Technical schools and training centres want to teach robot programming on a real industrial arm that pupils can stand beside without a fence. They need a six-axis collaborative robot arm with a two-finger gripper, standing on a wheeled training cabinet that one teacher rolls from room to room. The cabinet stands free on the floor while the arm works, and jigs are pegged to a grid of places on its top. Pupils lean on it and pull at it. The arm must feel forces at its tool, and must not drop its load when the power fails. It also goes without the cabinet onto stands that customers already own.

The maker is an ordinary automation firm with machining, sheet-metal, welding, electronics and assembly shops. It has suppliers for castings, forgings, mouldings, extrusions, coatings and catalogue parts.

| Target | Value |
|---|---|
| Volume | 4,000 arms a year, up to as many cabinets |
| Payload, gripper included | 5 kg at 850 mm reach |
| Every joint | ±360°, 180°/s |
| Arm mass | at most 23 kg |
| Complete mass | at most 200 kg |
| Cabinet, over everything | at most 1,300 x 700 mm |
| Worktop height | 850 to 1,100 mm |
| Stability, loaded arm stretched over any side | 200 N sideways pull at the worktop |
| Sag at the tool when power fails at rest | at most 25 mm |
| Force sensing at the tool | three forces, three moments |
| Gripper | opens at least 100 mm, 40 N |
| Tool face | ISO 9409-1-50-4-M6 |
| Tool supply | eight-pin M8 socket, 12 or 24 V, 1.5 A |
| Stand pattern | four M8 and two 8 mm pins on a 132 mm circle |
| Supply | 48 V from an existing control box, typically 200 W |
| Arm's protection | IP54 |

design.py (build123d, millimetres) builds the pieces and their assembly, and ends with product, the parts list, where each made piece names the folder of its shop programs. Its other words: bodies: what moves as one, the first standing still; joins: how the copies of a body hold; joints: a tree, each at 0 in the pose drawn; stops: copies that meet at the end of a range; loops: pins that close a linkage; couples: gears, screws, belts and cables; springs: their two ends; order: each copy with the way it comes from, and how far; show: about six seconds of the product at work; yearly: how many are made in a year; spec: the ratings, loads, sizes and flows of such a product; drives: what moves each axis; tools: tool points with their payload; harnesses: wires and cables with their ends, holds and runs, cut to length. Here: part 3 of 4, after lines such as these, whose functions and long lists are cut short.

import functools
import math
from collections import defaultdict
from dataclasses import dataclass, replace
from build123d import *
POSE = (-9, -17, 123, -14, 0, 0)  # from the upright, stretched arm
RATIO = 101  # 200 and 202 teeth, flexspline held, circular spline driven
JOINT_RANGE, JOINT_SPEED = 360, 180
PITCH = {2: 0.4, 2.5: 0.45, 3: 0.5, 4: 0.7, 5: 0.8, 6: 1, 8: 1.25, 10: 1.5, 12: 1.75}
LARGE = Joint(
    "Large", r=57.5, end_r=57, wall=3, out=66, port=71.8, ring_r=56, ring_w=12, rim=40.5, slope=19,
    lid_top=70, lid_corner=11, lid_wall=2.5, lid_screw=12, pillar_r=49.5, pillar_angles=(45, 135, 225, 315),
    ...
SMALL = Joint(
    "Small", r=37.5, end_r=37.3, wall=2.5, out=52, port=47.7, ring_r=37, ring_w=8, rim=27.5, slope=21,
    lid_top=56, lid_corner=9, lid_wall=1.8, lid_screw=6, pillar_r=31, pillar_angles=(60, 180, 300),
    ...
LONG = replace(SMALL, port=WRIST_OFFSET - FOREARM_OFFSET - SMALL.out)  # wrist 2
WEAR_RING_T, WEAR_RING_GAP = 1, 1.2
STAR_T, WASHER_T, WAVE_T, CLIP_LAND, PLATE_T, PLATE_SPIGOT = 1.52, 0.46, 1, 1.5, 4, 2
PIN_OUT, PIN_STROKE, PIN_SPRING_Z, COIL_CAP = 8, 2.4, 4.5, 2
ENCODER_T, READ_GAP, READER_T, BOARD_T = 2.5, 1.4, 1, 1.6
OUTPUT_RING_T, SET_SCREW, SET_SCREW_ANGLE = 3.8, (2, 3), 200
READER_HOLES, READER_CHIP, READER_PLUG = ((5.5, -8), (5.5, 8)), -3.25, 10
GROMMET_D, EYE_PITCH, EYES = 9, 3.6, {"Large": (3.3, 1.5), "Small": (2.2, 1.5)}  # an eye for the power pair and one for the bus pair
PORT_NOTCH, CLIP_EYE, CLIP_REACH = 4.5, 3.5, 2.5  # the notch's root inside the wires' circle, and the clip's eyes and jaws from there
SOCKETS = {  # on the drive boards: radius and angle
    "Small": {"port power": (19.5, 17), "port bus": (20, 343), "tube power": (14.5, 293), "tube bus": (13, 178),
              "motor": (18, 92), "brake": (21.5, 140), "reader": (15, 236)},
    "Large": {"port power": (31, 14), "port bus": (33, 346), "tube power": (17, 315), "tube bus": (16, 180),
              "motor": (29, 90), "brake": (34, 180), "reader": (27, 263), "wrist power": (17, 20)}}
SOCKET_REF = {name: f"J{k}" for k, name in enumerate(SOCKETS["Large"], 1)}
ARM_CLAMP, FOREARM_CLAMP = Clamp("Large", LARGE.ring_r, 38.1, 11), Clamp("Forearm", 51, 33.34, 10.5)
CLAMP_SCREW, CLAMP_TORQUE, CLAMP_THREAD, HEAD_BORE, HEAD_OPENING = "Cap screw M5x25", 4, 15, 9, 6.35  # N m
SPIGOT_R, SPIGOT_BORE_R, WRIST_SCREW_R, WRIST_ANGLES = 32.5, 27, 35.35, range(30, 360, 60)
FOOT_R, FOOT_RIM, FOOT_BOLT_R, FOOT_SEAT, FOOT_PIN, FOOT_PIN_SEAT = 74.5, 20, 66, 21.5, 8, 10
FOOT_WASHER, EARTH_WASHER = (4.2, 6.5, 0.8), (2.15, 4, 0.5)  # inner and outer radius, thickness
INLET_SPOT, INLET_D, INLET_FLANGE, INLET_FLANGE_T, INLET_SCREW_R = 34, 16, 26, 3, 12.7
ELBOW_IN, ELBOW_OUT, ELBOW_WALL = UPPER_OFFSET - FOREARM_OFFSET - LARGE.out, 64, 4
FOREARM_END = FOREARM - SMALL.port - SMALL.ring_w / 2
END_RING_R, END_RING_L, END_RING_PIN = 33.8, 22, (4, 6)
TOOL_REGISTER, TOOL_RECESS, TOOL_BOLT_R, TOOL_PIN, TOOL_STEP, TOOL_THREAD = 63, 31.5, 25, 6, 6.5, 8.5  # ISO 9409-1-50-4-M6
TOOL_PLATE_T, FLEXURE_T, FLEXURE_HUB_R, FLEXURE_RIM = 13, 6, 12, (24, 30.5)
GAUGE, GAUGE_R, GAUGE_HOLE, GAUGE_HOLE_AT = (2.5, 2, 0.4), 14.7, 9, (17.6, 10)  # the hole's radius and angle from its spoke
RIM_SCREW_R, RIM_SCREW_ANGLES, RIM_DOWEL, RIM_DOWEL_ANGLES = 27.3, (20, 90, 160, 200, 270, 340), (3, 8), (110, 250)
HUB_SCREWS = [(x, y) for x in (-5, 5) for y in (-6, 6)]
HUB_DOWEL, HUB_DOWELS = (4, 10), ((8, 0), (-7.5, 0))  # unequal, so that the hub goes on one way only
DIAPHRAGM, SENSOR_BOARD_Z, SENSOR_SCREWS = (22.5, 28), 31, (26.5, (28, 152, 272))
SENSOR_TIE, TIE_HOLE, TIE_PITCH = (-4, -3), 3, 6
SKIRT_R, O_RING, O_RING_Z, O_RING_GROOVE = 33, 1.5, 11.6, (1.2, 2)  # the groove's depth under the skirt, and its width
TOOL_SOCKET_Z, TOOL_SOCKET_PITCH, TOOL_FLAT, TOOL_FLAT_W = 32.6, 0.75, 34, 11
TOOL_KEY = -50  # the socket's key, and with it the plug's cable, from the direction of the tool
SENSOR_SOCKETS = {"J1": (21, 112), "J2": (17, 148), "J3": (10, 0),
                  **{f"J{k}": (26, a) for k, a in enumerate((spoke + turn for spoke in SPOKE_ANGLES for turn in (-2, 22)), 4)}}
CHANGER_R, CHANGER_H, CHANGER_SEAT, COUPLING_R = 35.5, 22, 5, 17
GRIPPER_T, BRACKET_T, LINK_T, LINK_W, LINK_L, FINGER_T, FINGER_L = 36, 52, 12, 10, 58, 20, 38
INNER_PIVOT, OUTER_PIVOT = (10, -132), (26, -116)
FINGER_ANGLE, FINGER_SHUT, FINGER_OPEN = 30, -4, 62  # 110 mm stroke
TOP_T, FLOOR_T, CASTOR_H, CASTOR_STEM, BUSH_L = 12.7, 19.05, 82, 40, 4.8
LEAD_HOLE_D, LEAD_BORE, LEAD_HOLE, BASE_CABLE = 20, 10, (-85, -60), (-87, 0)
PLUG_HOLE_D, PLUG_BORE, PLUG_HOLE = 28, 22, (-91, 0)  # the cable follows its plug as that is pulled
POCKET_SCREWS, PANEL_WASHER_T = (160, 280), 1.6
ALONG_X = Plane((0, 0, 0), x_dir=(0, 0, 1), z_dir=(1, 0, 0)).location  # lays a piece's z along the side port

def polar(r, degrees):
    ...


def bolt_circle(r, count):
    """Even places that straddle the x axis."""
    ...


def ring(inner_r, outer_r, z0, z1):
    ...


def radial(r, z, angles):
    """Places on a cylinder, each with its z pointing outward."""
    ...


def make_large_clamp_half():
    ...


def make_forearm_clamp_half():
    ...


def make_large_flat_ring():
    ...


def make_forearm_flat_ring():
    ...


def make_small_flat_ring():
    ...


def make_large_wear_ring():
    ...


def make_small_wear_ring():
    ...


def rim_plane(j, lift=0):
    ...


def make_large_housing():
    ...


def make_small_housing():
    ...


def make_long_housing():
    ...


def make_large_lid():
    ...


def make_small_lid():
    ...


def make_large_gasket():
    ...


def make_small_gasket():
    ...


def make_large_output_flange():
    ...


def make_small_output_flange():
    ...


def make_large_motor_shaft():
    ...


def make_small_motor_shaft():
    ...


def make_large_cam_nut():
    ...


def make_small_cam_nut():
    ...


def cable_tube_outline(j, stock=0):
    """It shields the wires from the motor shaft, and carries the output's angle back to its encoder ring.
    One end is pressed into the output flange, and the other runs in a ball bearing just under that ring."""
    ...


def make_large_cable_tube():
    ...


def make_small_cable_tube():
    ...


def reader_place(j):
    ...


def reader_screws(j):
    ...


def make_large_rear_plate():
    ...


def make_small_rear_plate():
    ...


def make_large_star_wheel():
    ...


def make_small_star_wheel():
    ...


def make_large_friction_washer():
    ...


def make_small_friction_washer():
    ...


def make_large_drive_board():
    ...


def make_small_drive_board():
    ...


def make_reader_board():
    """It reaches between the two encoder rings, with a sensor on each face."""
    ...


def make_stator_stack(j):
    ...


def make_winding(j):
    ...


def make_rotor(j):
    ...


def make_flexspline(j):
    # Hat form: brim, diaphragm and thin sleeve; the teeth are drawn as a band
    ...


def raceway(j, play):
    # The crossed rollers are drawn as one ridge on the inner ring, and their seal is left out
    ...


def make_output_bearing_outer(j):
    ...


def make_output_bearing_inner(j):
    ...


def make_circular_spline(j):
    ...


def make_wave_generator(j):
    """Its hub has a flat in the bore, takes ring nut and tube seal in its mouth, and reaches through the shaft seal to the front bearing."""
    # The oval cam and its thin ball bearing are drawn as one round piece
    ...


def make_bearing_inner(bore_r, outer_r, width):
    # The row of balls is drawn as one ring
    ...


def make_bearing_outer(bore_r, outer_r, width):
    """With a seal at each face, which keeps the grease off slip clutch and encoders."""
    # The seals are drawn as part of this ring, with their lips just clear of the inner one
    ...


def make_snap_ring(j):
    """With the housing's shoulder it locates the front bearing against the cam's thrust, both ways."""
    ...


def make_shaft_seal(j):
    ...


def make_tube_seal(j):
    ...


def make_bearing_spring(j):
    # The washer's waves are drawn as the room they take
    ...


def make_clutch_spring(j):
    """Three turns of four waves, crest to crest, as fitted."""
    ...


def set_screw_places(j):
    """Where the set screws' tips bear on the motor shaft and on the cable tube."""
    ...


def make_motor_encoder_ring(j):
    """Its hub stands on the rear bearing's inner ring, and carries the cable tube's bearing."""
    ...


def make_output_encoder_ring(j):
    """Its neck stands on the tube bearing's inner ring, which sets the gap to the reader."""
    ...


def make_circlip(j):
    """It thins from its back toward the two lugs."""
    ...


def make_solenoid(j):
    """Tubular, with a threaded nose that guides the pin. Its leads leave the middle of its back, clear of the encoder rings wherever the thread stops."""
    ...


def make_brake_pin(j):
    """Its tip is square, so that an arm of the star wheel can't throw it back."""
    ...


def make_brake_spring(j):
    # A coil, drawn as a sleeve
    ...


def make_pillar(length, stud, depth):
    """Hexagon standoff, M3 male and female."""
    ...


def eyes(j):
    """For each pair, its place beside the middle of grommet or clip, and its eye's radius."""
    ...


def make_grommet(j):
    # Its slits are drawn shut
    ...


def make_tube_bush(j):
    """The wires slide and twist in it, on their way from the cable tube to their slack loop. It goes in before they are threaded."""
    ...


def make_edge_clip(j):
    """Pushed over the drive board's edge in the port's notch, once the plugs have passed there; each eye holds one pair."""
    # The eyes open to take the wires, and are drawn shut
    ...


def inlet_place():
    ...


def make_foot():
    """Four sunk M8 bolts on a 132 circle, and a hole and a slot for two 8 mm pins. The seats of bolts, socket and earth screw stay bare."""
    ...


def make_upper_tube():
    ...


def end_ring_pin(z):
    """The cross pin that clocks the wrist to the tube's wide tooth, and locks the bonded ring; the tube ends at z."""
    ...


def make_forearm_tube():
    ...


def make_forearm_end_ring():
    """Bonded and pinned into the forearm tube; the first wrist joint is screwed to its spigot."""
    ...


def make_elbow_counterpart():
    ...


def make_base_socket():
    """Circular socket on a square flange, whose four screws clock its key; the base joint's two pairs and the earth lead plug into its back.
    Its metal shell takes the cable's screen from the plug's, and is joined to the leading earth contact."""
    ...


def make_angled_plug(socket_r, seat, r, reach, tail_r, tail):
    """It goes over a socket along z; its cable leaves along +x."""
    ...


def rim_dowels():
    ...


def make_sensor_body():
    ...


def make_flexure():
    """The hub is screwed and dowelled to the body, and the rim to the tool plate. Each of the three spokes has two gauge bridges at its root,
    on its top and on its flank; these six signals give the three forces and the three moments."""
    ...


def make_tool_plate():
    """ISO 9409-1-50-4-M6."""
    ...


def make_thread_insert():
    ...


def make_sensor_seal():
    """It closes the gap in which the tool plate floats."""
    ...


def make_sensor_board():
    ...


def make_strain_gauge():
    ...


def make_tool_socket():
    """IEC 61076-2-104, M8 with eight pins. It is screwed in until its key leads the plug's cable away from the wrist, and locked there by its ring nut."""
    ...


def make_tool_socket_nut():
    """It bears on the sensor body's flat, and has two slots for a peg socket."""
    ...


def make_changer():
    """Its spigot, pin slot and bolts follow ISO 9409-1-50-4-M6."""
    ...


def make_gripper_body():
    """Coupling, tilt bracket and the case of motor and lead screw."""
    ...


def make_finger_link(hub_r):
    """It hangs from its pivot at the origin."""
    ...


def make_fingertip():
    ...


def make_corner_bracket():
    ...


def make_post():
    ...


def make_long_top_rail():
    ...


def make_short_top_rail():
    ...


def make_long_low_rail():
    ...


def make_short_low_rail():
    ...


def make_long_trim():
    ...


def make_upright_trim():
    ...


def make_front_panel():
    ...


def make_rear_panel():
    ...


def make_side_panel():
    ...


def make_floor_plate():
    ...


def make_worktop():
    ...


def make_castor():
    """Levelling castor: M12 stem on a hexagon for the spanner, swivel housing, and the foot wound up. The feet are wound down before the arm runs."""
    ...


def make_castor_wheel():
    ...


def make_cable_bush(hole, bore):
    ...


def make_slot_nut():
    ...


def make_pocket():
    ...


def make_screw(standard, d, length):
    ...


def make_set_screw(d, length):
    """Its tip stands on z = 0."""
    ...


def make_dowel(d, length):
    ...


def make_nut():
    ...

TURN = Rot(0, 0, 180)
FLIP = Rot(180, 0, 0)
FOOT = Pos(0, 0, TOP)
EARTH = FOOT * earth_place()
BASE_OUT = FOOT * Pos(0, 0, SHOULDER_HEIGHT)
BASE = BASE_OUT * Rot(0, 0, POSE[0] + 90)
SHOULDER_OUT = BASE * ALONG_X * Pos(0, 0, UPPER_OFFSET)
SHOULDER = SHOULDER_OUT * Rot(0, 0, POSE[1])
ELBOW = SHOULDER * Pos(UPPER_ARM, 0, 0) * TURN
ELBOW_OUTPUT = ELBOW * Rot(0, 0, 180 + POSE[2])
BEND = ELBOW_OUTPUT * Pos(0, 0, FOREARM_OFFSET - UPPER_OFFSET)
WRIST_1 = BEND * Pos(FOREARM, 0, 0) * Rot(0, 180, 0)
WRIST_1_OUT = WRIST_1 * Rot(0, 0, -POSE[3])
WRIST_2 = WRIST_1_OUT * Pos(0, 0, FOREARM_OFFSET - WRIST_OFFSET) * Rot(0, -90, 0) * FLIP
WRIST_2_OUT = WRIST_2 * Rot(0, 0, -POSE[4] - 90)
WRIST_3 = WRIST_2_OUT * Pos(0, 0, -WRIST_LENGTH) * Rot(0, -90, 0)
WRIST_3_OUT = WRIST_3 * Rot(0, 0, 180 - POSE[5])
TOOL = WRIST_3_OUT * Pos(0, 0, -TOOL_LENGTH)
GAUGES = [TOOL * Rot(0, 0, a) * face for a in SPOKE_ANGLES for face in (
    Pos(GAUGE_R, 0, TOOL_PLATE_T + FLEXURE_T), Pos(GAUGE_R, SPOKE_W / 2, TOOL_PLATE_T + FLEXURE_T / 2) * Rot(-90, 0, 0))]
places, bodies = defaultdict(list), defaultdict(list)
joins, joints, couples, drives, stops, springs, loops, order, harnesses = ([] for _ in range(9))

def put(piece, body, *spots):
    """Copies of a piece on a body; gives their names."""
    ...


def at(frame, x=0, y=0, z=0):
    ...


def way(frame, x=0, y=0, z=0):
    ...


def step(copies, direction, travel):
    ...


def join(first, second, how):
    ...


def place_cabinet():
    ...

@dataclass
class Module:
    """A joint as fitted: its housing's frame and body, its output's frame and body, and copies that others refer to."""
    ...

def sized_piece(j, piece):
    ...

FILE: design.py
def place_module(m, travel):
    """Pieces, joins, joints and order of assembly of one drive module."""
    j, rotor_body, star_body, pin_body = m.j, f"{m.name} rotor", f"{m.name} star wheel", f"{m.name} brake pin"
    up, down = way(m.frame, z=1), way(m.frame, z=-1)
    sized = lambda body, frame: lambda piece, spot=Location(): put(f"{j.name} {piece}", body, frame * spot)
    fixed, spinning, driven = sized(m.body, m.frame), sized(rotor_body, m.frame), sized(m.out_body, m.out_frame)
    lift = lambda z: Pos(0, 0, z)
    pillars = lambda piece, z: put(f"{j.name} {piece}", m.body, *[m.frame * Rot(0, 0, a) * Pos(j.pillar_r, 0, z) for a in j.pillar_angles])

    shaft, rotor = spinning("motor shaft"), spinning("rotor")
    star = sized(star_body, m.frame)("star wheel", lift(j.star_z) * Rot(0, 0, j.solenoid[1]))
    seat, under, over = (spinning("friction washer", lift(z)) for z in (j.clutch_z, j.star_z - WASHER_T, j.star_z + STAR_T))
    clutch, circlip = spinning("clutch spring", lift(j.clutch_z + WASHER_T)), spinning("circlip", lift(j.clip_z))
    front, rear = (spinning("bearing inner ring", lift(z)) + fixed("bearing outer ring", lift(z)) for z in (j.bearing[2], j.rear_z))
    case, stator = put(m.housing, m.body, m.frame), fixed("stator") + fixed("winding")
    seal, cam_seal = fixed("shaft seal", lift(j.hub[1] + j.seal[1]) * FLIP), spinning("tube seal", lift(j.spline[1] + 1 + j.tube_seal[1]) * FLIP)  # both open to the grease
    cam, flexspline = spinning("wave generator"), fixed("flexspline")
    gear = cam + flexspline + fixed("output bearing outer ring") + driven("output bearing inner ring") + driven("circular spline")
    screw = f"Cap screw M{j.thread}x{j.gear_screws[2]}"
    gear_screws = put(screw, m.body, *[m.frame * Pos(x, y, j.gear_seat - sum(j.gear_flange)) * FLIP for x, y in bolt_circle(*j.gear_screws[:2])])
    out_screws = put(screw, m.out_body, *[m.out_frame * Pos(x, y, j.spline[1] - j.flange_t) * FLIP for x, y in bolt_circle(*j.out_screws[:2])])
    flange, tube, wear, plate = driven("output flange"), driven("cable tube"), fixed("wear ring", lift(j.end - WEAR_RING_T)), fixed("rear plate")
    brake = m.frame * Rot(0, 0, j.solenoid[1]) * Pos(j.solenoid[0], 0, j.plate_top)
    solenoid, pin = put(sized_piece(j, "solenoid"), m.body, brake), put(sized_piece(j, "brake pin"), pin_body, brake)
    spring = put(sized_piece(j, "brake spring"), m.body, brake * lift(PIN_SPRING_Z))
    motor_ring, output_ring = spinning("motor encoder ring"), sized(m.out_body, m.frame)("output encoder ring")
    tube_bearing = driven("tube bearing inner ring", lift(j.tube_bearing_z)) + spinning("tube bearing outer ring", lift(j.tube_bearing_z))
    set_screws = [step(put("Set screw M2x3", body, m.frame * spot), way(m.frame * spot, z=1), 25) for body, spot in zip((rotor_body, m.out_body), set_screw_places(j))]
    spacers = put(f"Spacer {j.spacer}", m.body, *[m.frame * Pos(x, y, j.plate_top) for x, y in reader_screws(j)])
    reader = put("Reader board", m.body, m.frame * reader_place(j))
    reader_bolts = put("Cap screw M2.5x16", m.body, *[m.frame * Pos(x, y, j.reader_z + READER_T) for x, y in reader_screws(j)])
    board, grommet = fixed("drive board", lift(j.board_z)), fixed("grommet", lift(j.board_z))
    clip = fixed("edge clip", Pos(j.eye_r, 0, j.board_z))
    bush = put(sized_piece(j, "tube bush"), m.out_body, m.out_frame * lift(cable_tube_outline(j)[0][1]))
    m.board, m.clip, m.grommet = board[0], clip[0], grommet[0]

    join(rotor, shaft, "glue")
    join(stator[:1], case, "glue")
    join(flange + bush, tube, "press")
    join(rear[:1], shaft, "press")
    join(tube_bearing[1:], motor_ring, "press")
    join([front[1], *seal], case, "press")
    join(cam_seal, cam, "press")
    join(clip, board, "clamp")
    order.extend([
        {"group": rotor_body, "steps": [{"put": shaft}, *(step(c, up, 50) for c in (rotor, seat, clutch, under, star, over, circlip, rear))]},
        {"group": f"{m.name} output", "steps": [{"put": flange}, step(tube, down, 110), step(bush, down, 15)]},
        {"group": f"{m.name} board", "steps": [{"put": board}, step(grommet, up, 20)]},
        {"group": f"{m.name} motor encoder", "steps": [{"put": motor_ring}, step(tube_bearing, up, 20), set_screws[0]]},
        {"group": f"{m.name} output encoder", "steps": [{"put": output_ring}, set_screws[1]]},
        {"group": f"{m.name} module", "steps": [
            {"put": case}, step(front, up, 90), step(fixed("snap ring", lift(j.snap_z)), up, 90), step(stator, up, 90), step(seal, down, 50),
            step([f"@{rotor_body}"], up, 120), step(fixed("bearing spring", lift(j.rear_z + j.bearing[1])), up, 50), step(plate, up, 60),
            step(pillars("lower pillar", j.plate_top), up, 50), step(gear, down, 50), step(gear_screws, down, 60),
            step(spinning("cam nut", lift(j.nut_z)), down, 30), step(cam_seal, down, 20), step([f"@{m.name} output"], down, 120),
            step(out_screws, down, 40), step(wear, down, 20), step([f"@{m.name} motor encoder"], up, 40), step(solenoid + pin + spring, up, 50),
            step(spacers, up, 40), step(reader, up, 40), step(reader_bolts, up, 50), step([f"@{m.name} output encoder"], up, 40),
            step([f"@{m.name} board"], up, 40), step(pillars("upper pillar", j.board_z + BOARD_T), up, 40)]},
        step([f"@{m.name} module"], up if m.carries_housing else way(m.frame, x=-1), 30)])

    on, moves, sense = (m.out_body, m.body, -1) if m.carries_housing else (m.body, m.out_body, 1)
    axis, sense = (up, sense) if j is LARGE else (down, -sense)  # a wrist turns about its output's direction, so wrist 1 has the sense of shoulder and elbow
    joints.extend([
        {"name": m.name, "type": "hinge", "on": on, "moves": moves, "at": at(m.frame, z=raceway(j, 0)[1][1]), "axis": axis, "range": travel},
        {"name": rotor_body, "type": "hinge", "on": m.body, "moves": rotor_body, "at": at(m.frame), "axis": up},
        {"name": f"{m.name} slip clutch", "type": "hinge", "on": rotor_body, "moves": star_body, "at": at(m.frame, z=j.star_z + STAR_T / 2), "axis": up,
         "holds_by": under + star},
        {"name": f"{m.name} brake", "type": "slide", "on": m.body, "moves": pin_body, "at": at(brake), "axis": down, "range": [0, PIN_STROKE]}])
    couples.append({"follows": rotor_body, "drive": m.name, "ratio": sense * RATIO, "between": cam + (flexspline if m.carries_housing else gear[-1:]), "unit": True})
    stops.extend({"joint": f"{m.name} brake", "at": end, "between": pin + solenoid} for end in (0, PIN_STROKE))
    springs.append({"copy": spring[0], "from": [m.body, at(brake, z=j.coil[1] - COIL_CAP)], "to": [pin_body, at(brake, z=PIN_SPRING_Z)]})
    rated, peak = (108, 150) if j is LARGE else (11, 28)  # the gear's largest mean torque, and the controller's limit
    pull = 2.5 if j is LARGE else 1
    drives.extend([{"joint": m.name, "by": stator[:1] + rotor, "rated": rated, "peak": peak, "speed": JOINT_SPEED, "brake": True},
                   {"joint": f"{m.name} brake", "by": solenoid + pin, "rated": pull, "peak": 3 * pull, "speed": 100}])  # drawn pulled in; its spring drops the pin
    wire_module(m, stator[1], solenoid[0], reader[0])


def place_clamp(c, body, frame):
    """Two halves drawn together over the beads by two screws, and the flat ring stretched over them."""
    sides = [frame, frame * TURN]
    for side in sides:
        order.append(step(put(f"{c.name} clamp half", body, side), way(side, y=1), 60))
    for side in sides:
        order.append(step(put(CLAMP_SCREW, body, side * Pos(c.screw_x, c.seat, 0) * Rot(-90, 0, 0)), way(side, y=1), 45))
    order.append({"put": put(f"{c.name} flat ring", body, frame), "in_place": "opened"})  # a closed ring, stretched over the link and drawn back


def place_wrist_screws(body, frame):
    for spot in (frame * place for place in radial(WRIST_SCREW_R, 0, WRIST_ANGLES)):
        order.append(step(put("Sunk screw M3x8", body, spot), way(spot, z=1), 12))
    order.append({"put": put("Small flat ring", body, frame), "in_place": "opened"})  # a closed ring, stretched over the screws


def place_sensor(body):
    up, down = way(TOOL, z=1), way(TOOL, z=-1)
    spots = lambda r, angles, z: [TOOL * Rot(0, 0, a) * Pos(r, 0, z) for a in angles]
    flexure, gauges = put("Flexure", body, TOOL), put("Strain gauge", body, *GAUGES)
    plate = put("Tool plate", body, TOOL)
    rim_pins = put("Rim dowel", body, *[TOOL * Pos(x, y, TOOL_PLATE_T - RIM_DOWEL[1] / 2) for x, y in rim_dowels()])
    hub_pins = put("Hub dowel", body, *[TOOL * Pos(x, y, DIAPHRAGM[1] - HUB_DOWEL[1]) for x, y in HUB_DOWELS])
    join(gauges, flexure, "glue")
    join(rim_pins, plate, "press")
    join(hub_pins, flexure, "press")
    order.append({"group": "gauged flexure", "steps": [{"put": flexure}, step(hub_pins, up, 20), step(gauges, up, 20)]})
    order.append({"group": "socket and nut", "steps": [{"put": put("Tool socket", body, TOOL_SOCKET)}, step(put("Tool socket nut", body, TOOL_SOCKET), way(TOOL, x=-1), 10)]})
    order.extend([{"group": "sensor flange", "steps": [
        {"put": plate}, step(put("Thread insert", body, *[TOOL * Pos(x, y, 0.5) for x, y in bolt_circle(TOOL_BOLT_R, 4)]), down, 15), step(rim_pins, up, 15),
        step(put("Sensor seal", body, TOOL * Pos(0, 0, O_RING_Z)), up, 10), step(["@gauged flexure"], up, 20),
        step(put("Cap screw M3x12", body, *spots(RIM_SCREW_R, RIM_SCREW_ANGLES, TOOL_PLATE_T + FLEXURE_T)), up, 20),
        step(put("Sensor body", body, TOOL), up, 30),
        step(put("Sunk screw M4x12", body, *[TOOL * Pos(x, y, DIAPHRAGM[1]) for x, y in HUB_SCREWS]), up, 45),
        step(["@socket and nut"], way(TOOL, x=1), 20),
        step(put("Spacer 3", body, *spots(*SENSOR_SCREWS, DIAPHRAGM[1])), up, 30),
        step(put("Sensor board", body, TOOL * Pos(0, 0, SENSOR_BOARD_Z)), up, 30),
        step(put("Cap screw M2.5x8", body, *spots(*SENSOR_SCREWS, SENSOR_BOARD_Z + BOARD_T)), up, 35)]},
        step(["@sensor flange"], down, 30)])


def place_gripper(body):
    down = way(TOOL, z=-1)
    changer, case = put("Changer", body, TOOL), put("Gripper body", body, TOOL)
    unit, sectors = list(case), []
    for name, side in (("far", TOOL), ("near", TOOL * TURN)):
        inner, outer = (side * Pos(0, *pivot) * Rot(FINGER_ANGLE, 0, 0) for pivot in (INNER_PIVOT, OUTER_PIVOT))
        tip, axis = inner * Pos(0, 0, -LINK_L) * Rot(-FINGER_ANGLE, 0, 0), way(side, x=1)
        finger, guide, pad = f"{name} finger", f"{name} guide link", f"{name} fingertip"
        sectors += put("Drive link", finger, inner)
        unit += sectors[-1:] + put("Guide link", guide, outer) + put("Fingertip", pad, tip)
        for moves, on, pivot in ((finger, body, inner), (guide, body, outer), (pad, finger, tip)):
            swing = [FINGER_SHUT - FINGER_ANGLE, FINGER_OPEN - FINGER_ANGLE]
            joints.append({"name": moves, "type": "hinge", "on": on, "moves": moves, "at": at(pivot), "axis": axis, **({"range": swing} if moves == "far finger" else {})})
        loops.append({"between": [guide, pad], "at": at(outer, z=-LINK_L), "axis": axis})
    couples.append({"follows": "near finger", "drive": "far finger", "ratio": 1, "between": sectors[::-1], "unit": True})
    drives.append({"joint": "far finger", "by": case + sectors[:1], "rated": 4, "peak": 4.6, "speed": 70})
    order.extend([
        step(put("Tool dowel", body, TOOL * Pos(TOOL_BOLT_R, 0, -6.3)), down, 15), step(changer, down, 20),
        step(put("Cap screw M6x12", body, *[TOOL * Pos(x, y, -CHANGER_SEAT) * FLIP for x, y in bolt_circle(TOOL_BOLT_R, 4)]), down, 35), step(unit, down, 30),
        *(step(put("Cap screw M5x20", body, TOOL * spot), way(TOOL * spot, z=1), 30) for spot in radial(CHANGER_R - 5.5, -15, (90, 270))),
        step(put("Tool plug", body, TOOL_PLUG), way(TOOL, x=1), 20)])


# ================================================================ wiring
# Supply: 48 V from the control box through the base plug, 4 A typical and 12 A for seconds. The box's slow 8 A fuse guards the AWG18 wires as far as the elbow,
# and a 3 A fuse on the elbow's board (J8) the AWG22 wires and their plugs from there to the sensor board.
# Mains, stop button and the dump for braking energy lie in that box, which is left out; there 0 V is joined to earth.
# The base cable's earth core goes by the plug's leading contact and a lead to the earth screw in the foot, and its braid by the metal shells of plug and socket.
# The foot's bolts bond the worktop, and the bare teeth, spigots and preloaded roller bearings bond the links.
# An emergency stop first slows the arm with its motors, and then takes the 48 V away. Gates and brake share a 12 V rail, which a voltage supervisor shuts off
# under 40 V, and a second processor when it misses the box's run telegram or finds a fault; the pin then drops whatever the servo controller does.
# A power pair and an RS-485 pair run from drive board to drive board and on to the sensor board, through the cable tubes and the ports' windows.
# Each pair is twisted by itself, and has its own plugs and its own eye in grommets and clips. Beyond each tube's bush both lie in a slack loop, which shares the twist.
# Each module gets its tube's wires on the bench; their plugs are led through the next port and its board's notch as the arm goes together, and the edge clip follows.
# Each drive board makes that 12 V, 5 V for the encoders and 3.3 V for logic. It drives its motor from J5 (large 8 A rated and 11 A peak, small 1.3 and 3.3 A)
# and its solenoid from J6 (large 0.4 A and small 0.25 A to pull, chopped to a third to hold), and reads both encoders on J7.
# The sensor board reads six gauge bridges at once, 1000 times a second, and gives the tool 12 or 24 V, 1.5 A, with a breaker at 1.6 A and a 2 A fuse.
FREE = {  # free lengths of the runs
    "Large motor": 90, "Large brake": 53, "Large reader": 32, "Large tube power": 42, "Large tube bus": 35, "Large port power": 45, "Large port bus": 35,
    "Large wrist power": 36,
    "Small motor": 71, "Small brake": 41, "Small reader": 30, "Small tube power": 34, "Small tube bus": 32, "Small port power": 32, "Small port bus": 29,
    "foot": 270, "shoulder": 285, "upper arm": 429, "forearm": 575, "wrist 1": 240, "wrist 2": 200, "wrist 3": 160, "earth": 120,
    "sensor power": 18, "sensor bus": 16, "top gauge": 36, "flank gauge": 42, "tool socket": 34, "gripper lead": 195, "base cable": 910}
SLACK = {  # the loops: in the foot, in the side port that the joint's output meets, and in the sensor flange, which can come off 50 mm
    "foot": ((-5, 8, 28), (22, 14, 42), (0, 3, 78)),
    "shoulder": ((64, 14, 20), (64, 29, 8), (64, 28, -14), (66, 12, -26), (68, 3, -12)),
    "wrist 1": ((60, 1, -2), (50, 5, -16), (44, 19, -17), (42, 26, 0), (42, 16, 14)),
    "wrist 2": ((43, 2, -7), (42, 7, -18), (39, 19, -14), (38, 24, 0), (40, 15, 12)),
    "wrist 3": ((-8, 2, 8), (-20, -3, 11), (-20, -15, 10), (-12, -21, 7), (-4, -13, 3))}
INLET_BACK = {"bus": -4.8, "power": 0, "earth": 5}  # headers and tab, below the socket's axis
PLUG_TOP = {"VH": 16.5, "XH": 10, "GH": 8, "SH": 8}
BASE_PLUG = FOOT * inlet_place() * Pos(0, 0, INLET_FLANGE_T)
TOOL_SOCKET = TOOL * radial(TOOL_FLAT, TOOL_SOCKET_Z, [0])[0]
TOOL_PLUG = TOOL_SOCKET * Pos(0, 0, 3) * Rot(0, 0, TOOL_KEY)
BASE_PLUG_SIZES, TOOL_PLUG_SIZES = (7, 7, 10.5, 16, 8, 22), (4, 7, 5.3, 15, 4.3, 17)
TOOL_PINS = (("TOOL_A", "white"), ("TOOL_B", "brown"), ("TI1", "green"), ("TI0", "yellow"), ("+24V", "grey"), ("TO1", "pink"), ("TO0", "blue"), ("GND", "red"))
READER_PINS = (("+5V", "red"), ("GND", "black"), ("SCK", "yellow"), ("MISO", "green"), ("MOSI", "blue"), ("CS", "white"))


def arch(frame, start, end, z):
    """Points of a wire that comes up at `start` and turns over into a plug at `end`, whose top lies at z."""
    middle = [(a + b) / 2 for a, b in zip(start, end)]
    return [at(frame, *start, z - 1), at(frame, *middle, z + min(math.dist(start, end) / 2, 7))]


def plug_series(j, socket):
    """JST."""
    heavy = "VH" if j is LARGE and socket != "wrist power" else "XH"
    return {"power": heavy, "motor": heavy, "bus": "GH", "brake": "SH", "reader": "SH"}[socket.split()[-1]]


def to_socket(m, socket, start):
    j = m.j
    top = j.board_z + BOARD_T + PLUG_TOP[plug_series(j, socket)]
    return [FREE[f"{j.name} {socket}"], *arch(m.frame, start, polar(*SOCKETS[j.name][socket]), top)]


def socket_end(m, socket):
    """The housings of the motor's leads, and of wires that pass a cable tube, go on at the bench, after threading."""
    threaded = socket.split()[0] in ("motor", "tube", "wrist")
    return {"board": m.board, "ref": SOCKET_REF[socket], "fitted_in_place": threaded}


def wire_module(m, winding, solenoid, reader):
    j = m.j
    motor, brake = (m.frame * Rot(0, 0, a) for a in (j.lead_angle, j.solenoid[1]))
    size, amps, pull = ("AWG18", 8, 0.4) if j is LARGE else ("AWG22", 1.3, 0.25)
    lead = lambda copy, frame, r, height, **out: {"on": copy, "by": "lead", "at": at(frame, r, 0, height), "out": way(frame, **out), "row": way(frame, y=1)}
    harnesses.extend([
        {"name": f"{m.name} motor", "after": f"@{m.name} board", "ends": {"motor": lead(winding, motor, j.stator[0] - 2.5, j.star_z - 3.2, x=1), "board": socket_end(m, "motor")},
         "runs": [["motor", *to_socket(m, "motor", polar(j.wire_r, j.lead_angle)), "board"]],
         "wires": [[phase, f"motor.{k}", f"board.{k}", f"{size} PTFE {colour}", amps] for k, (phase, colour) in enumerate(zip("UVW", ("brown", "black", "grey")), 1)]},
        {"name": f"{m.name} brake", "after": f"@{m.name} board", "ends": {"coil": lead(solenoid, brake, j.solenoid[0], j.plate_top + j.coil[1], z=1), "board": socket_end(m, "brake")},
         "runs": [["coil", *to_socket(m, "brake", polar(j.wire_r, j.solenoid[1])), "board"]],
         "wires": [["+12V", "coil.1", "board.1", "AWG28 PTFE red", pull], ["BRAKE", "coil.2", "board.2", "AWG28 PTFE blue", pull]]},
        {"name": f"{m.name} encoders", "after": f"@{m.name} board", "ends": {"reader": {"board": reader, "ref": "J1"}, "board": socket_end(m, "reader")},
         "runs": [["reader", *to_socket(m, "reader", polar(j.encoder_r + READER_PLUG, j.reader_angle)), "board"]],
         "wires": [[net, f"reader.{k}", f"board.{k}", f"AWG30 PTFE {colour}", 0.12 if k < 3 else 0.01] for k, (net, colour) in enumerate(READER_PINS, 1)]}])
    harnesses[-3]["runs"][0].insert(2, at(motor, j.wire_r, 0, j.plate_z))
    harnesses[-2]["runs"][0].insert(2, at(brake, j.wire_r, 0, j.board_z - 2))


def board_side(m, pair, side, tag, after=None, socket=None):
    """One end of a pair at a drive board: its plug, its hold, the run between them, and the way on from the hold.
    `after` is a later step at which this end is plugged, and `socket` another one than the side's own."""
    j, eye, middle = m.j, eyes(m.j)[pair][0], m.j.board_z + BOARD_T / 2
    if side == "tube":
        start, hold = (eye, 0), {"by": m.grommet}
        onward = [at(m.frame, 0.7 * eye, 0, j.spline[1] - j.flange_t - 2)]
    else:
        start, hold = (j.eye_r, eye), {"by": m.clip, "after": m.clip}
        onward = [at(m.frame, j.wire_r + 1, eye, j.plate_top + 2), at(m.frame, j.r + 3, eye, j.plate_z - 2)]
    socket, plug = socket or f"{side} {pair}", f"plug {tag}"
    return ({plug: socket_end(m, socket) | ({"after": after} if after else {})}, {tag: {**hold, "at": at(m.frame, *start, middle), "along": way(m.frame, z=1)}},
            [[tag, *to_socket(m, socket, start), plug]], onward)


def wire_pair(link, pair, after, first, second, between, size, amps, plus="+48V"):
    """`size` and `amps` are those of the link's power pair."""
    (end_in, hold_in, runs_in, way_in), (end_out, hold_out, runs_out, way_out) = first, second
    trunk, source = ["in", FREE[link], *way_in, *between, *way_out[::-1], "out"], next(iter(end_in))
    cores = ((plus, "red"), ("GND", "black")) if pair == "power" else (("BUS_A", "white"), ("BUS_B", "green"))
    size, amps = (size, amps) if pair == "power" else ("AWG28", 0.05)
    harnesses.append({
        "name": f"{link} {pair}", "after": after, "ends": end_in | end_out, "holds": hold_in | hold_out,
        "runs": [{"via": run, "cover": "twisted"} if pair == "bus" or run is trunk else run for run in (*runs_in, trunk, *runs_out)],
        "wires": [[net, f"{source}.{pin}", f"plug out.{pin}", f"{size} PTFE flex {colour}", amps] for pin, (net, colour) in enumerate(cores, 1)]})

def wire_links(pair, base, shoulder, elbow, wrist_1, wrist_2, wrist_3):
    """One pair all the way from the base socket to the sensor board."""
    power, level = pair == "power", SENSOR_BOARD_Z + BOARD_T
    hand = 1 if power else -1
    header = {"by": "Micro-Fit 2x1", "amps": 8.5} if power else {"by": "JST GH 2"}
    socket = ({"in": inlet_end(pair) | header}, {}, [], [at(FOOT, x, hand * y, z) for x, y, z in SLACK["foot"]])
    sensor = ({"plug out": {"board": "Sensor board-1", "ref": "J1" if power else "J2"}},
              {"out": {"tie": "Sensor board-1", "at": at(TOOL, SENSOR_TIE[0] + hand, SENSOR_TIE[1], level + 1.5), "along": way(TOOL, y=1), "after": "Sensor board-1"}},
              [["out", FREE[f"sensor {pair}"], "plug out"]], [])
    tube = lambda m, tag, **more: board_side(m, pair, "tube", tag, **more)
    port = lambda m, tag, after=None: board_side(m, pair, "port", tag, after)
    loop = lambda link, m: [at(m.frame, x, hand * y, z) for x, y, z in SLACK[link]]
    wire_pair("foot", pair, "@base board", socket, tube(base, "out"), [], "AWG18", 6)
    wire_pair("shoulder", pair, "@shoulder board", port(base, "in", "@shoulder module"), tube(shoulder, "out"), loop("shoulder", base), "AWG18", 5)
    wire_pair("upper arm", pair, "Upper tube-1", port(shoulder, "in"), port(elbow, "out", "@elbow module"), [], "AWG18", 4)
    wire_pair("forearm", pair, "@elbow board", tube(elbow, "in", socket="wrist power" if power else None), port(wrist_1, "out", "@wrist 1 module"),
              [at(BEND, 16, 8 * hand, 16), at(BEND, ELBOW_OUT, 12 * hand)], "AWG22", 2.5, plus="WRISTS>+48V")
    for m, onward, amps in ((wrist_1, wrist_2, 2), (wrist_2, wrist_3, 1.5)):
        wire_pair(m.name, pair, f"@{m.name} board", tube(m, "in"), port(onward, "out", f"@{onward.name} module"), loop(m.name, onward), "AWG22", amps)
    wire_pair("wrist 3", pair, "@wrist 3 board", tube(wrist_3, "in"), sensor, [at(TOOL, x, y, level + z + hand) for x, y, z in SLACK["wrist 3"]], "AWG22", 1)


def inlet_end(name):
    inlet = FOOT * inlet_place()
    return {"on": "Base socket-1", "at": at(inlet, INLET_BACK[name], 0, -17), "out": way(inlet, z=-1), "row": way(inlet, y=1)}


def wire_arm(*modules):
    level = SENSOR_BOARD_Z + BOARD_T
    for pair in ("power", "bus"):
        wire_links(pair, *modules)
    harnesses.append({
        "name": "earth", "after": "Earth washer-1",
        "ends": {"screw": {"on": "Button screw M4x8-1", "by": "ring M4", "at": at(EARTH, z=EARTH_WASHER[2]), "out": way(EARTH, x=1), "row": way(EARTH, z=1)},
                 "socket": inlet_end("earth") | {"by": "spade 2.8"}},
        "runs": [["screw", FREE["earth"], at(EARTH, 35, 0, -1), at(FOOT, 0, -12, 12), at(FOOT, -20, 0, 18), "socket"]],
        "wires": [["PE", "screw.1", "socket.1", "AWG18 PTFE green-yellow", 0]]})
    for k, gauge in enumerate(GAUGES, 1):
        face, ref = "top" if k % 2 else "flank", f"J{3 + k}"
        r, angle = SENSOR_SOCKETS[ref]
        harnesses.append({
            "name": f"gauge {k}", "after": "Sensor board-1",
            "ends": {"gauge": {"on": f"Strain gauge-{k}", "by": "lead", "at": at(gauge, 0.8, 0, GAUGE[2]), "out": way(gauge, z=1), "row": way(gauge, y=1)},
                     "board": {"board": "Sensor board-1", "ref": ref, "keyed": "numbered like its socket"}},
            "runs": [["gauge", FREE[f"{face} gauge"], *arch(TOOL, polar(GAUGE_HOLE_AT[0], angle), polar(r, angle), level + 7), "board"]],
            "wires": [[net, f"gauge.{pin}", f"board.{pin}", f"AWG32 PTFE {colour}", 0.01]
                      for pin, (net, colour) in enumerate((("EXC", "red"), (f"G{k}P", "green"), (f"G{k}N", "white"), ("GND", "black")), 1)]})
    supply = lambda net: net in ("+24V", "GND")
    harnesses.extend([
        {"name": "tool socket", "after": "Sensor board-1",
         "ends": {"socket": {"on": "Tool socket-1", "by": "lead", "at": at(TOOL_SOCKET, z=-4), "out": way(TOOL, x=-1), "row": way(TOOL, y=1)},
                  "board": {"board": "Sensor board-1", "ref": "J3", "fitted_in_place": True}},
         "runs": [["socket", FREE["tool socket"], *arch(TOOL, (22, 0), polar(*SENSOR_SOCKETS["J3"]), level + 9), "board"]],
         "wires": [[net, f"socket.{k}", f"board.{k}", f"AWG{26 if supply(net) else 30} PTFE {colour}", 1.5 if supply(net) else 0.05]
                   for k, (net, colour) in enumerate(TOOL_PINS, 1)]},
        {"name": "gripper lead", "after": "Tool plug-1",
         "ends": {"plug": {"on": "Tool socket-1", "drawn": "Tool plug-1", "by": "M8 8", "at": at(TOOL_PLUG, TOOL_PLUG_SIZES[5], 0, TOOL_PLUG_SIZES[3]), "out": way(TOOL_PLUG, x=1)},
                  "changer": {"on": "Changer-1", "by": "mould", "at": at(TOOL, -CHANGER_R - 8, 0, -11), "out": way(TOOL, x=-1)}},
         "runs": [["plug", FREE["gripper lead"], at(TOOL, 36, -36, 2), at(TOOL, 0, -45, -10), at(TOOL, -45, -47, -11), at(TOOL, -64, -23, -11), "changer"]],
         "cables": [{"kind": "8x0.14 robot cable", "d": 4.5, "from": "plug", "to": "changer",
                     "cores": [[net, str(k), str(k), colour, 0.6 if supply(net) else 0.05] for k, (net, colour) in enumerate(TOOL_PINS, 1)]}]},
        {"name": "base cable", "after": "Base plug-1",
         "ends": {"plug": {"on": "Base socket-1", "drawn": "Base plug-1", "by": "M17 6", "fitted_in_place": True, "at": at(BASE_PLUG, BASE_PLUG_SIZES[5], 0, BASE_PLUG_SIZES[3]), "out": way(BASE_PLUG, x=1)},
                  "box": {"by": "open", "at": [*BASE_CABLE, CASTOR_H - 25], "out": [0, 0, 1]}},
         "runs": [["plug", FREE["base cable"], "box"]],
         "cables": [{"kind": "3x1.5 + 2x0.25 screened hybrid cable, the thin cores a twisted 120 ohm pair in a foil of their own", "d": 9, "from": "plug", "to": "box",
                     "cores": [["+48V", "1", "1", "red", 6], ["GND", "2", "2", "black", 6], ["BUS_A", "3", "3", "white 0.25 mm2", 0.05],
                               ["BUS_B", "4", "4", "green 0.25 mm2", 0.05], ["SCREEN", "5", "5", "grey 0.25 mm2", 0], ["PE", "6", "6", "green-yellow", 0]]}]}])


def place_arm():
    """From the foot outward, in the order of assembly."""
    modules = base, shoulder, elbow, wrist_1, wrist_2, wrist_3 = (
        Module("base", LARGE, "Large housing", BASE, "shoulder link", BASE_OUT, "cabinet", True),
        Module("shoulder", LARGE, "Large housing", SHOULDER, "upper arm", SHOULDER_OUT, "shoulder link", True),
        Module("elbow", LARGE, "Large housing", ELBOW, "upper arm", ELBOW_OUTPUT, "forearm", False),
        Module("wrist 1", SMALL, "Small housing", WRIST_1, "forearm", WRIST_1_OUT, "first wrist link", False),
        Module("wrist 2", LONG, "Long housing", WRIST_2, "first wrist link", WRIST_2_OUT, "second wrist link", False),
        Module("wrist 3", SMALL, "Small housing", WRIST_3, "second wrist link", WRIST_3_OUT, "tool", False))
    travel = {m.name: [-JOINT_RANGE - angle, JOINT_RANGE - angle] for m, angle in zip(modules, POSE)}  # no hard stops; the controller keeps the links apart
    output = lambda m: m.out_frame * Pos(0, 0, -m.j.out)
    port = lambda m: m.frame * ALONG_X * Pos(0, 0, m.j.port)
    for m in (base, shoulder):
        place_module(m, travel[m.name])
        place_clamp(ARM_CLAMP, m.out_body, output(m))
    order.extend([step(put("Base socket", "cabinet", FOOT * inlet_place()), [-1, 0, 0], 30),
                  step(put("Sunk screw M3x8", "cabinet", *[BASE_PLUG * Pos(x, y) for x, y in bolt_circle(INLET_SCREW_R, 4)]), [-1, 0, 0], 20)])
    order.append(step(put("Upper tube", "upper arm", SHOULDER * ALONG_X), way(SHOULDER, x=1), 20))
    place_clamp(ARM_CLAMP, "upper arm", port(shoulder))
    place_module(elbow, travel["elbow"])
    place_clamp(ARM_CLAMP, "upper arm", port(elbow))
    order.append(step(put("Elbow counterpart", "forearm", BEND), way(BEND, z=-1), 20))
    place_clamp(ARM_CLAMP, "forearm", output(elbow))
    tube, end_ring = put("Forearm tube", "forearm", BEND * ALONG_X), put("Forearm end ring", "forearm", BEND * ALONG_X * Pos(0, 0, FOREARM_END))
    spot = BEND * ALONG_X * end_ring_pin(FOREARM_END)
    pin = put("End ring dowel", "forearm", spot * Pos(0, 0, -END_RING_PIN[1]))
    join(end_ring, tube, "glue")
    join(pin, tube, "press")
    order.extend([{"group": "forearm tube", "steps": [{"put": tube}, step(end_ring, way(BEND, x=1), 30), step(pin, way(spot, z=1), 15)]},
                  step(["@forearm tube"], way(BEND, x=1), 20)])
    place_clamp(FOREARM_CLAMP, "forearm", BEND * ALONG_X * Pos(0, 0, ELBOW_OUT))
    for m in (wrist_1, wrist_2, wrist_3):
        place_module(m, travel[m.name])
        place_wrist_screws(m.body, port(m))
    place_sensor("tool")
    place_wrist_screws("tool", output(wrist_3))
    for m in modules:
        j, up = m.j, way(m.frame, z=1)
        screws = [m.frame * Pos(*polar(j.pillar_r, a), j.pillar_top + j.lid_wall) for a in j.pillar_angles]
        order.extend([{"put": [m.clip], "path": [way(m.frame, x=CLIP_REACH + 0.2), way(m.frame, z=30)]},
                      step(put(f"{j.name} gasket", m.body, m.frame * rim_plane(j).location), up, 50), step(put(f"{j.name} lid", m.body, m.frame), up, 55),
                      step(put(f"Cap screw M3x{j.lid_screw}", m.body, *screws), up, 25)])
    place_gripper("tool")
    order.append(step(put("Base plug", "cabinet", BASE_PLUG), [-1, 0, 0], 20))
    wire_arm(*modules)


place_cabinet()
place_arm()


def copies(piece, shape):
    return [place * shape for place in places[piece]]


if __name__ == "__main__":
    assembly = Compound(children=[
        *copies("Floor plate", make_floor_plate()),  # Floor plate
        *copies("Post", make_post()),  # Post
        *copies("Long low rail", make_long_low_rail()),  # Long low rail
        *copies("Short low rail", make_short_low_rail()),  # Short low rail
        *copies("Long top rail", make_long_top_rail()),  # Long top rail
        *copies("Short top rail", make_short_top_rail()),  # Short top rail
        *copies("Long trim", make_long_trim()),  # Long trim
        *copies("Upright trim", make_upright_trim()),  # Upright trim
        *copies("Front panel", make_front_panel()),  # Front panel
        *copies("Rear panel", make_rear_panel()),  # Rear panel
        *copies("Side panel", make_side_panel()),  # Side panel
        *copies("Worktop", make_worktop()),  # Worktop
        *copies("Foot", make_foot()),  # Foot
        *copies("Upper tube", make_upper_tube()),  # Upper tube
        *copies("Elbow counterpart", make_elbow_counterpart()),  # Elbow counterpart
        *copies("Forearm tube", make_forearm_tube()),  # Forearm tube
        *copies("Forearm end ring", make_forearm_end_ring()),  # Forearm end ring
        *copies("Large clamp half", make_large_clamp_half()),  # Large clamp half
        *copies("Forearm clamp half", make_forearm_clamp_half()),  # Forearm clamp half
        *copies("Large flat ring", make_large_flat_ring()),  # Large flat ring
        *copies("Forearm flat ring", make_forearm_flat_ring()),  # Forearm flat ring
        *copies("Small flat ring", make_small_flat_ring()),  # Small flat ring
        *copies("Long housing", make_long_housing()),  # Long housing
        *copies("Reader board", make_reader_board()),  # Reader board
        *copies("Sensor body", make_sensor_body()),  # Sensor body
        *copies("Flexure", make_flexure()),  # Flexure
        *copies("Tool plate", make_tool_plate()),  # Tool plate
        *copies("Sensor board", make_sensor_board()),  # Sensor board
        *copies("Castor", make_castor()),  # Castor
        *copies("Castor wheel", make_castor_wheel()),  # Castor wheel
        *copies("Slot nut", make_slot_nut()),  # Slot nut
        *copies("Pocket", make_pocket()),  # Pocket
        *copies("Panel washer", ring(3.2, 9, 0, PANEL_WASHER_T)),  # Panel washer
        *copies("Cable bush", make_cable_bush(LEAD_HOLE_D, LEAD_BORE)),  # Cable bush
        *copies("Plug bush", make_cable_bush(PLUG_HOLE_D, PLUG_BORE)),  # Plug bush
        *copies("Corner bracket", make_corner_bracket()),  # Corner bracket
        *copies("Foot washer", ring(*FOOT_WASHER[:2], 0, FOOT_WASHER[2])),  # Foot washer
        *copies("Earth washer", ring(*EARTH_WASHER[:2], 0, EARTH_WASHER[2])),  # Earth washer
        *copies("Thread insert", make_thread_insert()),  # Thread insert
        *copies("Base socket", make_base_socket()),  # Base socket
        *copies("Solenoid", make_solenoid(SMALL)),  # Solenoid
        *copies("Large solenoid", make_solenoid(LARGE)),  # Large solenoid
        *copies("Brake pin", make_brake_pin(SMALL)),  # Brake pin
        *copies("Large brake pin", make_brake_pin(LARGE)),  # Large brake pin
        *copies("Strain gauge", make_strain_gauge()),  # Strain gauge
        *copies("Sensor seal", make_sensor_seal()),  # Sensor seal
        *copies("Tube bush", make_tube_bush(SMALL)),  # Tube bush
        *copies("Large tube bush", make_tube_bush(LARGE)),  # Large tube bush
        *copies("Tool socket", make_tool_socket()),  # Tool socket
        *copies("Tool socket nut", make_tool_socket_nut()),  # Tool socket nut
        *copies("Changer", make_changer()),  # Changer
        *copies("Gripper body", make_gripper_body()),  # Gripper body
        *copies("Fingertip", make_fingertip()),  # Fingertip
        *copies("Drive link", make_finger_link(INNER_PIVOT[0] - 0.4)),  # Drive link
        *copies("Guide link", make_finger_link(LINK_W / 2)),  # Guide link
        *copies("Base plug", make_angled_plug(*BASE_PLUG_SIZES)),  # Base plug
        *copies("Tool plug", make_angled_plug(*TOOL_PLUG_SIZES)),  # Tool plug
        *copies("Brake spring", make_brake_spring(SMALL)),  # Brake spring
        *copies("Large brake spring", make_brake_spring(LARGE)),  # Large brake spring
        *copies("Large housing", make_large_housing()),  # Large housing
        *copies("Large lid", make_large_lid()),  # Large lid
        *copies("Large gasket", make_large_gasket()),  # Large gasket
        *copies("Large wear ring", make_large_wear_ring()),  # Large wear ring
        *copies("Large output flange", make_large_output_flange()),  # Large output flange
        *copies("Large motor shaft", make_large_motor_shaft()),  # Large motor shaft
        *copies("Large cable tube", make_large_cable_tube()),  # Large cable tube
        *copies("Large rear plate", make_large_rear_plate()),  # Large rear plate
        *copies("Large star wheel", make_large_star_wheel()),  # Large star wheel
        *copies("Large friction washer", make_large_friction_washer()),  # Large friction washer
        *copies("Large cam nut", make_large_cam_nut()),  # Large cam nut
        *copies("Large drive board", make_large_drive_board()),  # Large drive board
        *copies("Large stator", make_stator_stack(LARGE)),  # Large stator
        *copies("Large winding", make_winding(LARGE)),  # Large winding
        *copies("Large rotor", make_rotor(LARGE)),  # Large rotor
        *copies("Large flexspline", make_flexspline(LARGE)),  # Large flexspline
        *copies("Large circular spline", make_circular_spline(LARGE)),  # Large circular spline
        *copies("Large wave generator", make_wave_generator(LARGE)),  # Large wave generator
        *copies("Large output bearing outer ring", make_output_bearing_outer(LARGE)),  # Large output bearing outer ring
        *copies("Large output bearing inner ring", make_output_bearing_inner(LARGE)),  # Large output bearing inner ring
        *copies("Large bearing inner ring", make_bearing_inner(LARGE.shaft_r, *LARGE.bearing[:2])),  # Large bearing inner ring
        *copies("Large tube bearing inner ring", make_bearing_inner(LARGE.tube_r, *LARGE.tube_bearing)),  # Large tube bearing inner ring
        *copies("Large bearing outer ring", make_bearing_outer(LARGE.shaft_r, *LARGE.bearing[:2])),  # Large bearing outer ring
        *copies("Large tube bearing outer ring", make_bearing_outer(LARGE.tube_r, *LARGE.tube_bearing)),  # Large tube bearing outer ring
        *copies("Large bearing spring", make_bearing_spring(LARGE)),  # Large bearing spring
        *copies("Large shaft seal", make_shaft_seal(LARGE)),  # Large shaft seal
        *copies("Large tube seal", make_tube_seal(LARGE)),  # Large tube seal
        *copies("Large snap ring", make_snap_ring(LARGE)),  # Large snap ring
        *copies("Large clutch spring", make_clutch_spring(LARGE)),  # Large clutch spring
        *copies("Large circlip", make_circlip(LARGE)),  # Large circlip
        *copies("Large motor encoder ring", make_motor_encoder_ring(LARGE)),  # Large motor encoder ring
        *copies("Large output encoder ring", make_output_encoder_ring(LARGE)),  # Large output encoder ring
        *copies("Large grommet", make_grommet(LARGE)),  # Large grommet
        *copies("Large edge clip", make_edge_clip(LARGE)),  # Large edge clip
        *copies("Large lower pillar", make_pillar(LARGE.pillars[0], 10, 7)),  # Large lower pillar
        *copies("Large upper pillar", make_pillar(LARGE.pillars[1], 6, LARGE.lid_screw)),  # Large upper pillar
        *copies("Small housing", make_small_housing()),  # Small housing
        *copies("Small lid", make_small_lid()),  # Small lid
        *copies("Small gasket", make_small_gasket()),  # Small gasket
        *copies("Small wear ring", make_small_wear_ring()),  # Small wear ring
        *copies("Small output flange", make_small_output_flange()),  # Small output flange
        *copies("Small motor shaft", make_small_motor_shaft()),  # Small motor shaft
        *copies("Small cable tube", make_small_cable_tube()),  # Small cable tube
        *copies("Small rear plate", make_small_rear_plate()),  # Small rear plate
        *copies("Small star wheel", make_small_star_wheel()),  # Small star wheel
        *copies("Small friction washer", make_small_friction_washer()),  # Small friction washer
        *copies("Small cam nut", make_small_cam_nut()),  # Small cam nut
        *copies("Small drive board", make_small_drive_board()),  # Small drive board
        *copies("Small stator", make_stator_stack(SMALL)),  # Small stator
        *copies("Small winding", make_winding(SMALL)),  # Small winding
        *copies("Small rotor", make_rotor(SMALL)),  # Small rotor
        *copies("Small flexspline", make_flexspline(SMALL)),  # Small flexspline
        *copies("Small circular spline", make_circular_spline(SMALL)),  # Small circular spline
        *copies("Small wave generator", make_wave_generator(SMALL)),  # Small wave generator
        *copies("Small output bearing outer ring", make_output_bearing_outer(SMALL)),  # Small output bearing outer ring
        *copies("Small output bearing inner ring", make_output_bearing_inner(SMALL)),  # Small output bearing inner ring
        *copies("Small bearing inner ring", make_bearing_inner(SMALL.shaft_r, *SMALL.bearing[:2])),  # Small bearing inner ring
        *copies("Small tube bearing inner ring", make_bearing_inner(SMALL.tube_r, *SMALL.tube_bearing)),  # Small tube bearing inner ring
        *copies("Small bearing outer ring", make_bearing_outer(SMALL.shaft_r, *SMALL.bearing[:2])),  # Small bearing outer ring
        *copies("Small tube bearing outer ring", make_bearing_outer(SMALL.tube_r, *SMALL.tube_bearing)),  # Small tube bearing outer ring
        *copies("Small bearing spring", make_bearing_spring(SMALL)),  # Small bearing spring
        *copies("Small shaft seal", make_shaft_seal(SMALL)),  # Small shaft seal
        *copies("Small tube seal", make_tube_seal(SMALL)),  # Small tube seal
        *copies("Small snap ring", make_snap_ring(SMALL)),  # Small snap ring
        *copies("Small clutch spring", make_clutch_spring(SMALL)),  # Small clutch spring
        *copies("Small circlip", make_circlip(SMALL)),  # Small circlip
        *copies("Small motor encoder ring", make_motor_encoder_ring(SMALL)),  # Small motor encoder ring
        *copies("Small output encoder ring", make_output_encoder_ring(SMALL)),  # Small output encoder ring
        *copies("Small grommet", make_grommet(SMALL)),  # Small grommet
        *copies("Small edge clip", make_edge_clip(SMALL)),  # Small edge clip
        *copies("Small lower pillar", make_pillar(SMALL.pillars[0], 10, 7)),  # Small lower pillar
        *copies("Small upper pillar", make_pillar(SMALL.pillars[1], 6, SMALL.lid_screw)),  # Small upper pillar
        *copies("Spacer 3", ring(1.35, 2.25, 0, 3)),  # Spacer 3
        *copies("Spacer 9", ring(1.35, 2.25, 0, 9)),  # Spacer 9
        *copies("Spacer 11", ring(1.35, 2.25, 0, 11)),  # Spacer 11
        *copies("Cap screw M2.5x8", make_screw("ISO4762", 2.5, 8)),  # Cap screw M2.5x8
        *copies("Cap screw M2.5x16", make_screw("ISO4762", 2.5, 16)),  # Cap screw M2.5x16
        *copies("Cap screw M3x6", make_screw("ISO4762", 3, 6)),  # Cap screw M3x6
        *copies("Cap screw M3x12", make_screw("ISO4762", 3, 12)),  # Cap screw M3x12
        *copies("Cap screw M3x20", make_screw("ISO4762", 3, 20)),  # Cap screw M3x20
        *copies("Cap screw M4x25", make_screw("ISO4762", 4, 25)),  # Cap screw M4x25
        *copies("Cap screw M5x20", make_screw("ISO4762", 5, 20)),  # Cap screw M5x20
        *copies("Cap screw M5x25", make_screw("ISO4762", 5, 25)),  # Cap screw M5x25
        *copies("Cap screw M6x12", make_screw("ISO4762", 6, 12)),  # Cap screw M6x12
        *copies("Cap screw M8x25", make_screw("ISO4762", 8, 25)),  # Cap screw M8x25
        *copies("Sunk screw M3x8", make_screw("ISO10642", 3, 8)),  # Sunk screw M3x8
        *copies("Sunk screw M4x12", make_screw("ISO10642", 4, 12)),  # Sunk screw M4x12
        *copies("Sunk screw M6x25", make_screw("ISO10642", 6, 25)),  # Sunk screw M6x25
        *copies("Sunk screw M12x35", make_screw("ISO10642", 12, 35)),  # Sunk screw M12x35
        *copies("Set screw M2x3", make_set_screw(*SET_SCREW)),  # Set screw M2x3
        *copies("Button screw M4x8", make_screw("ISO7380", 4, 8)),  # Button screw M4x8
        *copies("Button screw M5x12", make_screw("ISO7380", 5, 12)),  # Button screw M5x12
        *copies("Button screw M6x20", make_screw("ISO7380", 6, 20)),  # Button screw M6x20
        *copies("Button screw M6x30", make_screw("ISO7380", 6, 30)),  # Button screw M6x30
        *copies("Nut M6", make_nut()),  # Nut M6
        *copies("Foot dowel", make_dowel(FOOT_PIN, 20)),  # Foot dowel
        *copies("Hub dowel", make_dowel(*HUB_DOWEL)),  # Hub dowel
        *copies("Rim dowel", make_dowel(*RIM_DOWEL)),  # Rim dowel
        *copies("End ring dowel", make_dowel(*END_RING_PIN)),  # End ring dowel
        *copies("Tool dowel", make_dowel(TOOL_PIN, 12)),  # Tool dowel
    ])


# ================================================================ the product
def made(material, finish, *names, **more):
    return {name: {"folder": name.lower().replace(" ", "_"), "material": material, "finish": finish, **more} for name in names}


def both(*names):
    return [f"{size} {name}" for name in names for size in ("Large", "Small")]


def bought(name, material, finish, grams=None, **more):
    return {"bought": name, "material": material, "finish": finish, **({"grams": grams} if grams else {}), **more}


def thread(male, d, start, end, pitch=None):
    return {"male": male, "d": d, "pitch": pitch or PITCH[d], "from": list(start), "to": list(end)}


def shaft_and_nut(j):
    fine = lambda male, z0, z1: [thread(male, 2 * j.cam[0], (0, 0, z0), (0, 0, z1), j.nut[0])]
    return (made("aluminium 7075-T6", "hard anodised aluminium", f"{j.name} motor shaft", threads=fine(True, j.nut_z, j.nut_top + 2 * j.nut[0]))
            | made("free-cutting steel 11SMnPb30", "blackened steel", f"{j.name} cam nut", threads=fine(False, 0, j.nut[1])))


def bought_for(j, motor, gear, bearing, tube_bearing, watts, grams):
    brake, low, pairs = 2 * j.brake_r, j.spline[2], "{} and {}".format(*EYES[j.name])
    gear = f"strain wave reducer, hat type size {gear}, {RATIO} to 1, with crossed roller bearing; hardened, plunge-ground hub and output circle to the arm maker's order"
    scale_ring = f"absolute magnetic encoder ring {2 * j.encoder_r:g}, nonius face tracks of {64 if j is LARGE else 32} pole pairs, on a hub for a set screw"
    solenoid = f"tubular pull solenoid 12 V, {watts[0]} W to hold, {watts[1]} W to pull, {j.coil[0]} x {j.coil[1]}, with sprung {j.pin_d} mm locking pin and axial leads"
    set_threads = [[thread(False, SET_SCREW[0], at(spot), at(spot, z=length))] for spot, length in zip(set_screw_places(j), (j.shaft_r + 2.5 - j.spigot_r, j.encoder_r - j.tube_r))]
    pillar = lambda length, stud, depth: bought(f"hexagon standoff M3 x {length}, male {stud}, 5 across flats", "steel", "zinc steel", threads=[
        thread(True, 3, (0, 0, 0), (0, 0, -stud)), thread(False, 3, (0, 0, length), (0, 0, length - depth))])
    pieces = {
        "stator": bought(motor, "laminated silicon steel", "steel", grams[0]),
        "winding": bought(motor, "copper, potted", "copper", grams[1]),
        "rotor": bought(motor, "steel ring with neodymium magnets", "nickel", grams[2]),
        "flexspline": bought(gear, "alloy steel", "grey steel"),
        "circular spline": bought(gear, "ductile iron", "grey steel"),
        "wave generator": bought(gear, "alloy steel", "bright steel"),
        "output bearing outer ring": bought(gear, "bearing steel", "bright steel"),
        "output bearing inner ring": bought(gear, "bearing steel", "bright steel", threads=[
            thread(False, j.thread, (x, y, low), (x, y, low + 10)) for x, y in bolt_circle(*j.out_screws[:2])]),
        "bearing inner ring": bought(bearing, "bearing steel", "bright steel"),
        "bearing outer ring": bought(bearing, "bearing steel", "bright steel"),
        "tube bearing inner ring": bought(tube_bearing, "bearing steel", "bright steel"),
        "tube bearing outer ring": bought(tube_bearing, "bearing steel", "bright steel"),
        "snap ring": bought(f"internal circlip without lugs, SB {2 * j.bearing[0]} x {j.snap_ring[1]}", "spring steel", "blackened steel", flexible=True),
        "bearing spring": bought(f"wave spring washer for a {2 * j.bearing[0]} mm bearing, 2 mm free", "spring steel", "blackened steel", 1, flexible=True),
        "shaft seal": bought(f"rotary shaft seal G {2 * j.cam[1]:g} x {2 * j.seal[0]:g} x {j.seal[1]}", "rubber NBR", "black rubber"),
        "tube seal": bought(f"rotary shaft seal {2 * j.tube_r:g} x {2 * j.tube_seal[0]:g} x {j.tube_seal[1]}", "rubber NBR", "black rubber"),
        "clutch spring": bought(f"crest-to-crest wave spring for a {brake:g} mm shaft, {j.clutch[1]} mm free, {j.clutch[2]} N at {j.clutch_h:.1f} mm",
                                "spring steel", "blackened steel", flexible=True),
        "circlip": bought(f"external circlip DIN 471 {brake:g} x {j.circlip[1]}", "spring steel", "blackened steel", flexible=True),
        "motor encoder ring": bought(f"{scale_ring}, bore {2 * j.spigot_r:g}", "steel with bonded ferrite", "dark grey steel", threads=set_threads[0]),
        "output encoder ring": bought(f"{scale_ring}, bore {2 * j.tube_r:g}", "steel with bonded ferrite", "dark grey steel", threads=set_threads[1]),
        "grommet": bought(f"slit rubber grommet {GROMMET_D} x {BOARD_T}, with two holes of {pairs} mm", "rubber", "black rubber"),
        "edge clip": bought(f"twin edge clip for bundles of {pairs} mm, on {BOARD_T} mm board", "PA6", "black plastic", flexible=True),
        "lower pillar": pillar(j.pillars[0], 10, 7),
        "upper pillar": pillar(j.pillars[1], 6, j.lid_screw)}
    return {f"{j.name} {name}": entry for name, entry in pieces.items()} | {
        sized_piece(j, "solenoid"): bought(solenoid, "steel and copper", "zinc steel", grams[3], threads=[thread(True, j.coil[2], (0, 0, 0), (0, 0, -PLATE_T - PLATE_SPIGOT))]),
        sized_piece(j, "tube bush"): bought(f"push-in cable bushing {2 * j.tube_r - 6} x {2 * j.tube_r - 3}", "PA6", "black plastic"),
        sized_piece(j, "brake pin"): bought(solenoid, "hardened steel", "bright steel"),
        sized_piece(j, "brake spring"): bought(solenoid, "spring steel", "steel", grams[4], flexible=True)}


GREY, BLUE, BRIGHT = "#6c6d70 paint", "#8fb9dc plastic", "anodised aluminium"
GRIPPER = "two-finger servo gripper 24 V, 110 mm stroke, 40 N, with motor and lead screw"
CASTOR = f"levelling castor, 50 mm wheel, M12 stem {CASTOR_STEM} long, 250 kg"
STANDARD = {"Cap": "ISO4762", "Sunk": "ISO10642", "Button": "ISO7380"}
LID_SCREWS = [f"Cap screw M3x{j.lid_screw}" for j in (LARGE, SMALL)]
BRIGHT_SCREWS = ["Cap screw M8x25", "Sunk screw M12x35", "Sunk screw M6x25", "Button screw M4x8"]  # foot, worktop, earth


def screw(name):
    head, _, size = name.split()
    grade = 8.8 if name in LID_SCREWS + BRIGHT_SCREWS else 12.9 if head == "Cap" else 10.9
    torque = f", tightened to {CLAMP_TORQUE} N m" if name == CLAMP_SCREW else ""
    return {"bought": f"{STANDARD[head]} {size} {grade} pre-coated{torque}", **({"finish": "zinc steel"} if name in LID_SCREWS + BRIGHT_SCREWS else {})}


product = {
    "name": "Six-axis collaborative robot arm, 5 kg, with gripper, on a training cabinet",
    "yearly": 4000,  # the arm's number; fewer stand on such a cabinet
    "pieces": {
        **made("aluminium A380", GREY, *both("housing"), "Long housing"),
        **made("aluminium A356", GREY, "Elbow counterpart"),
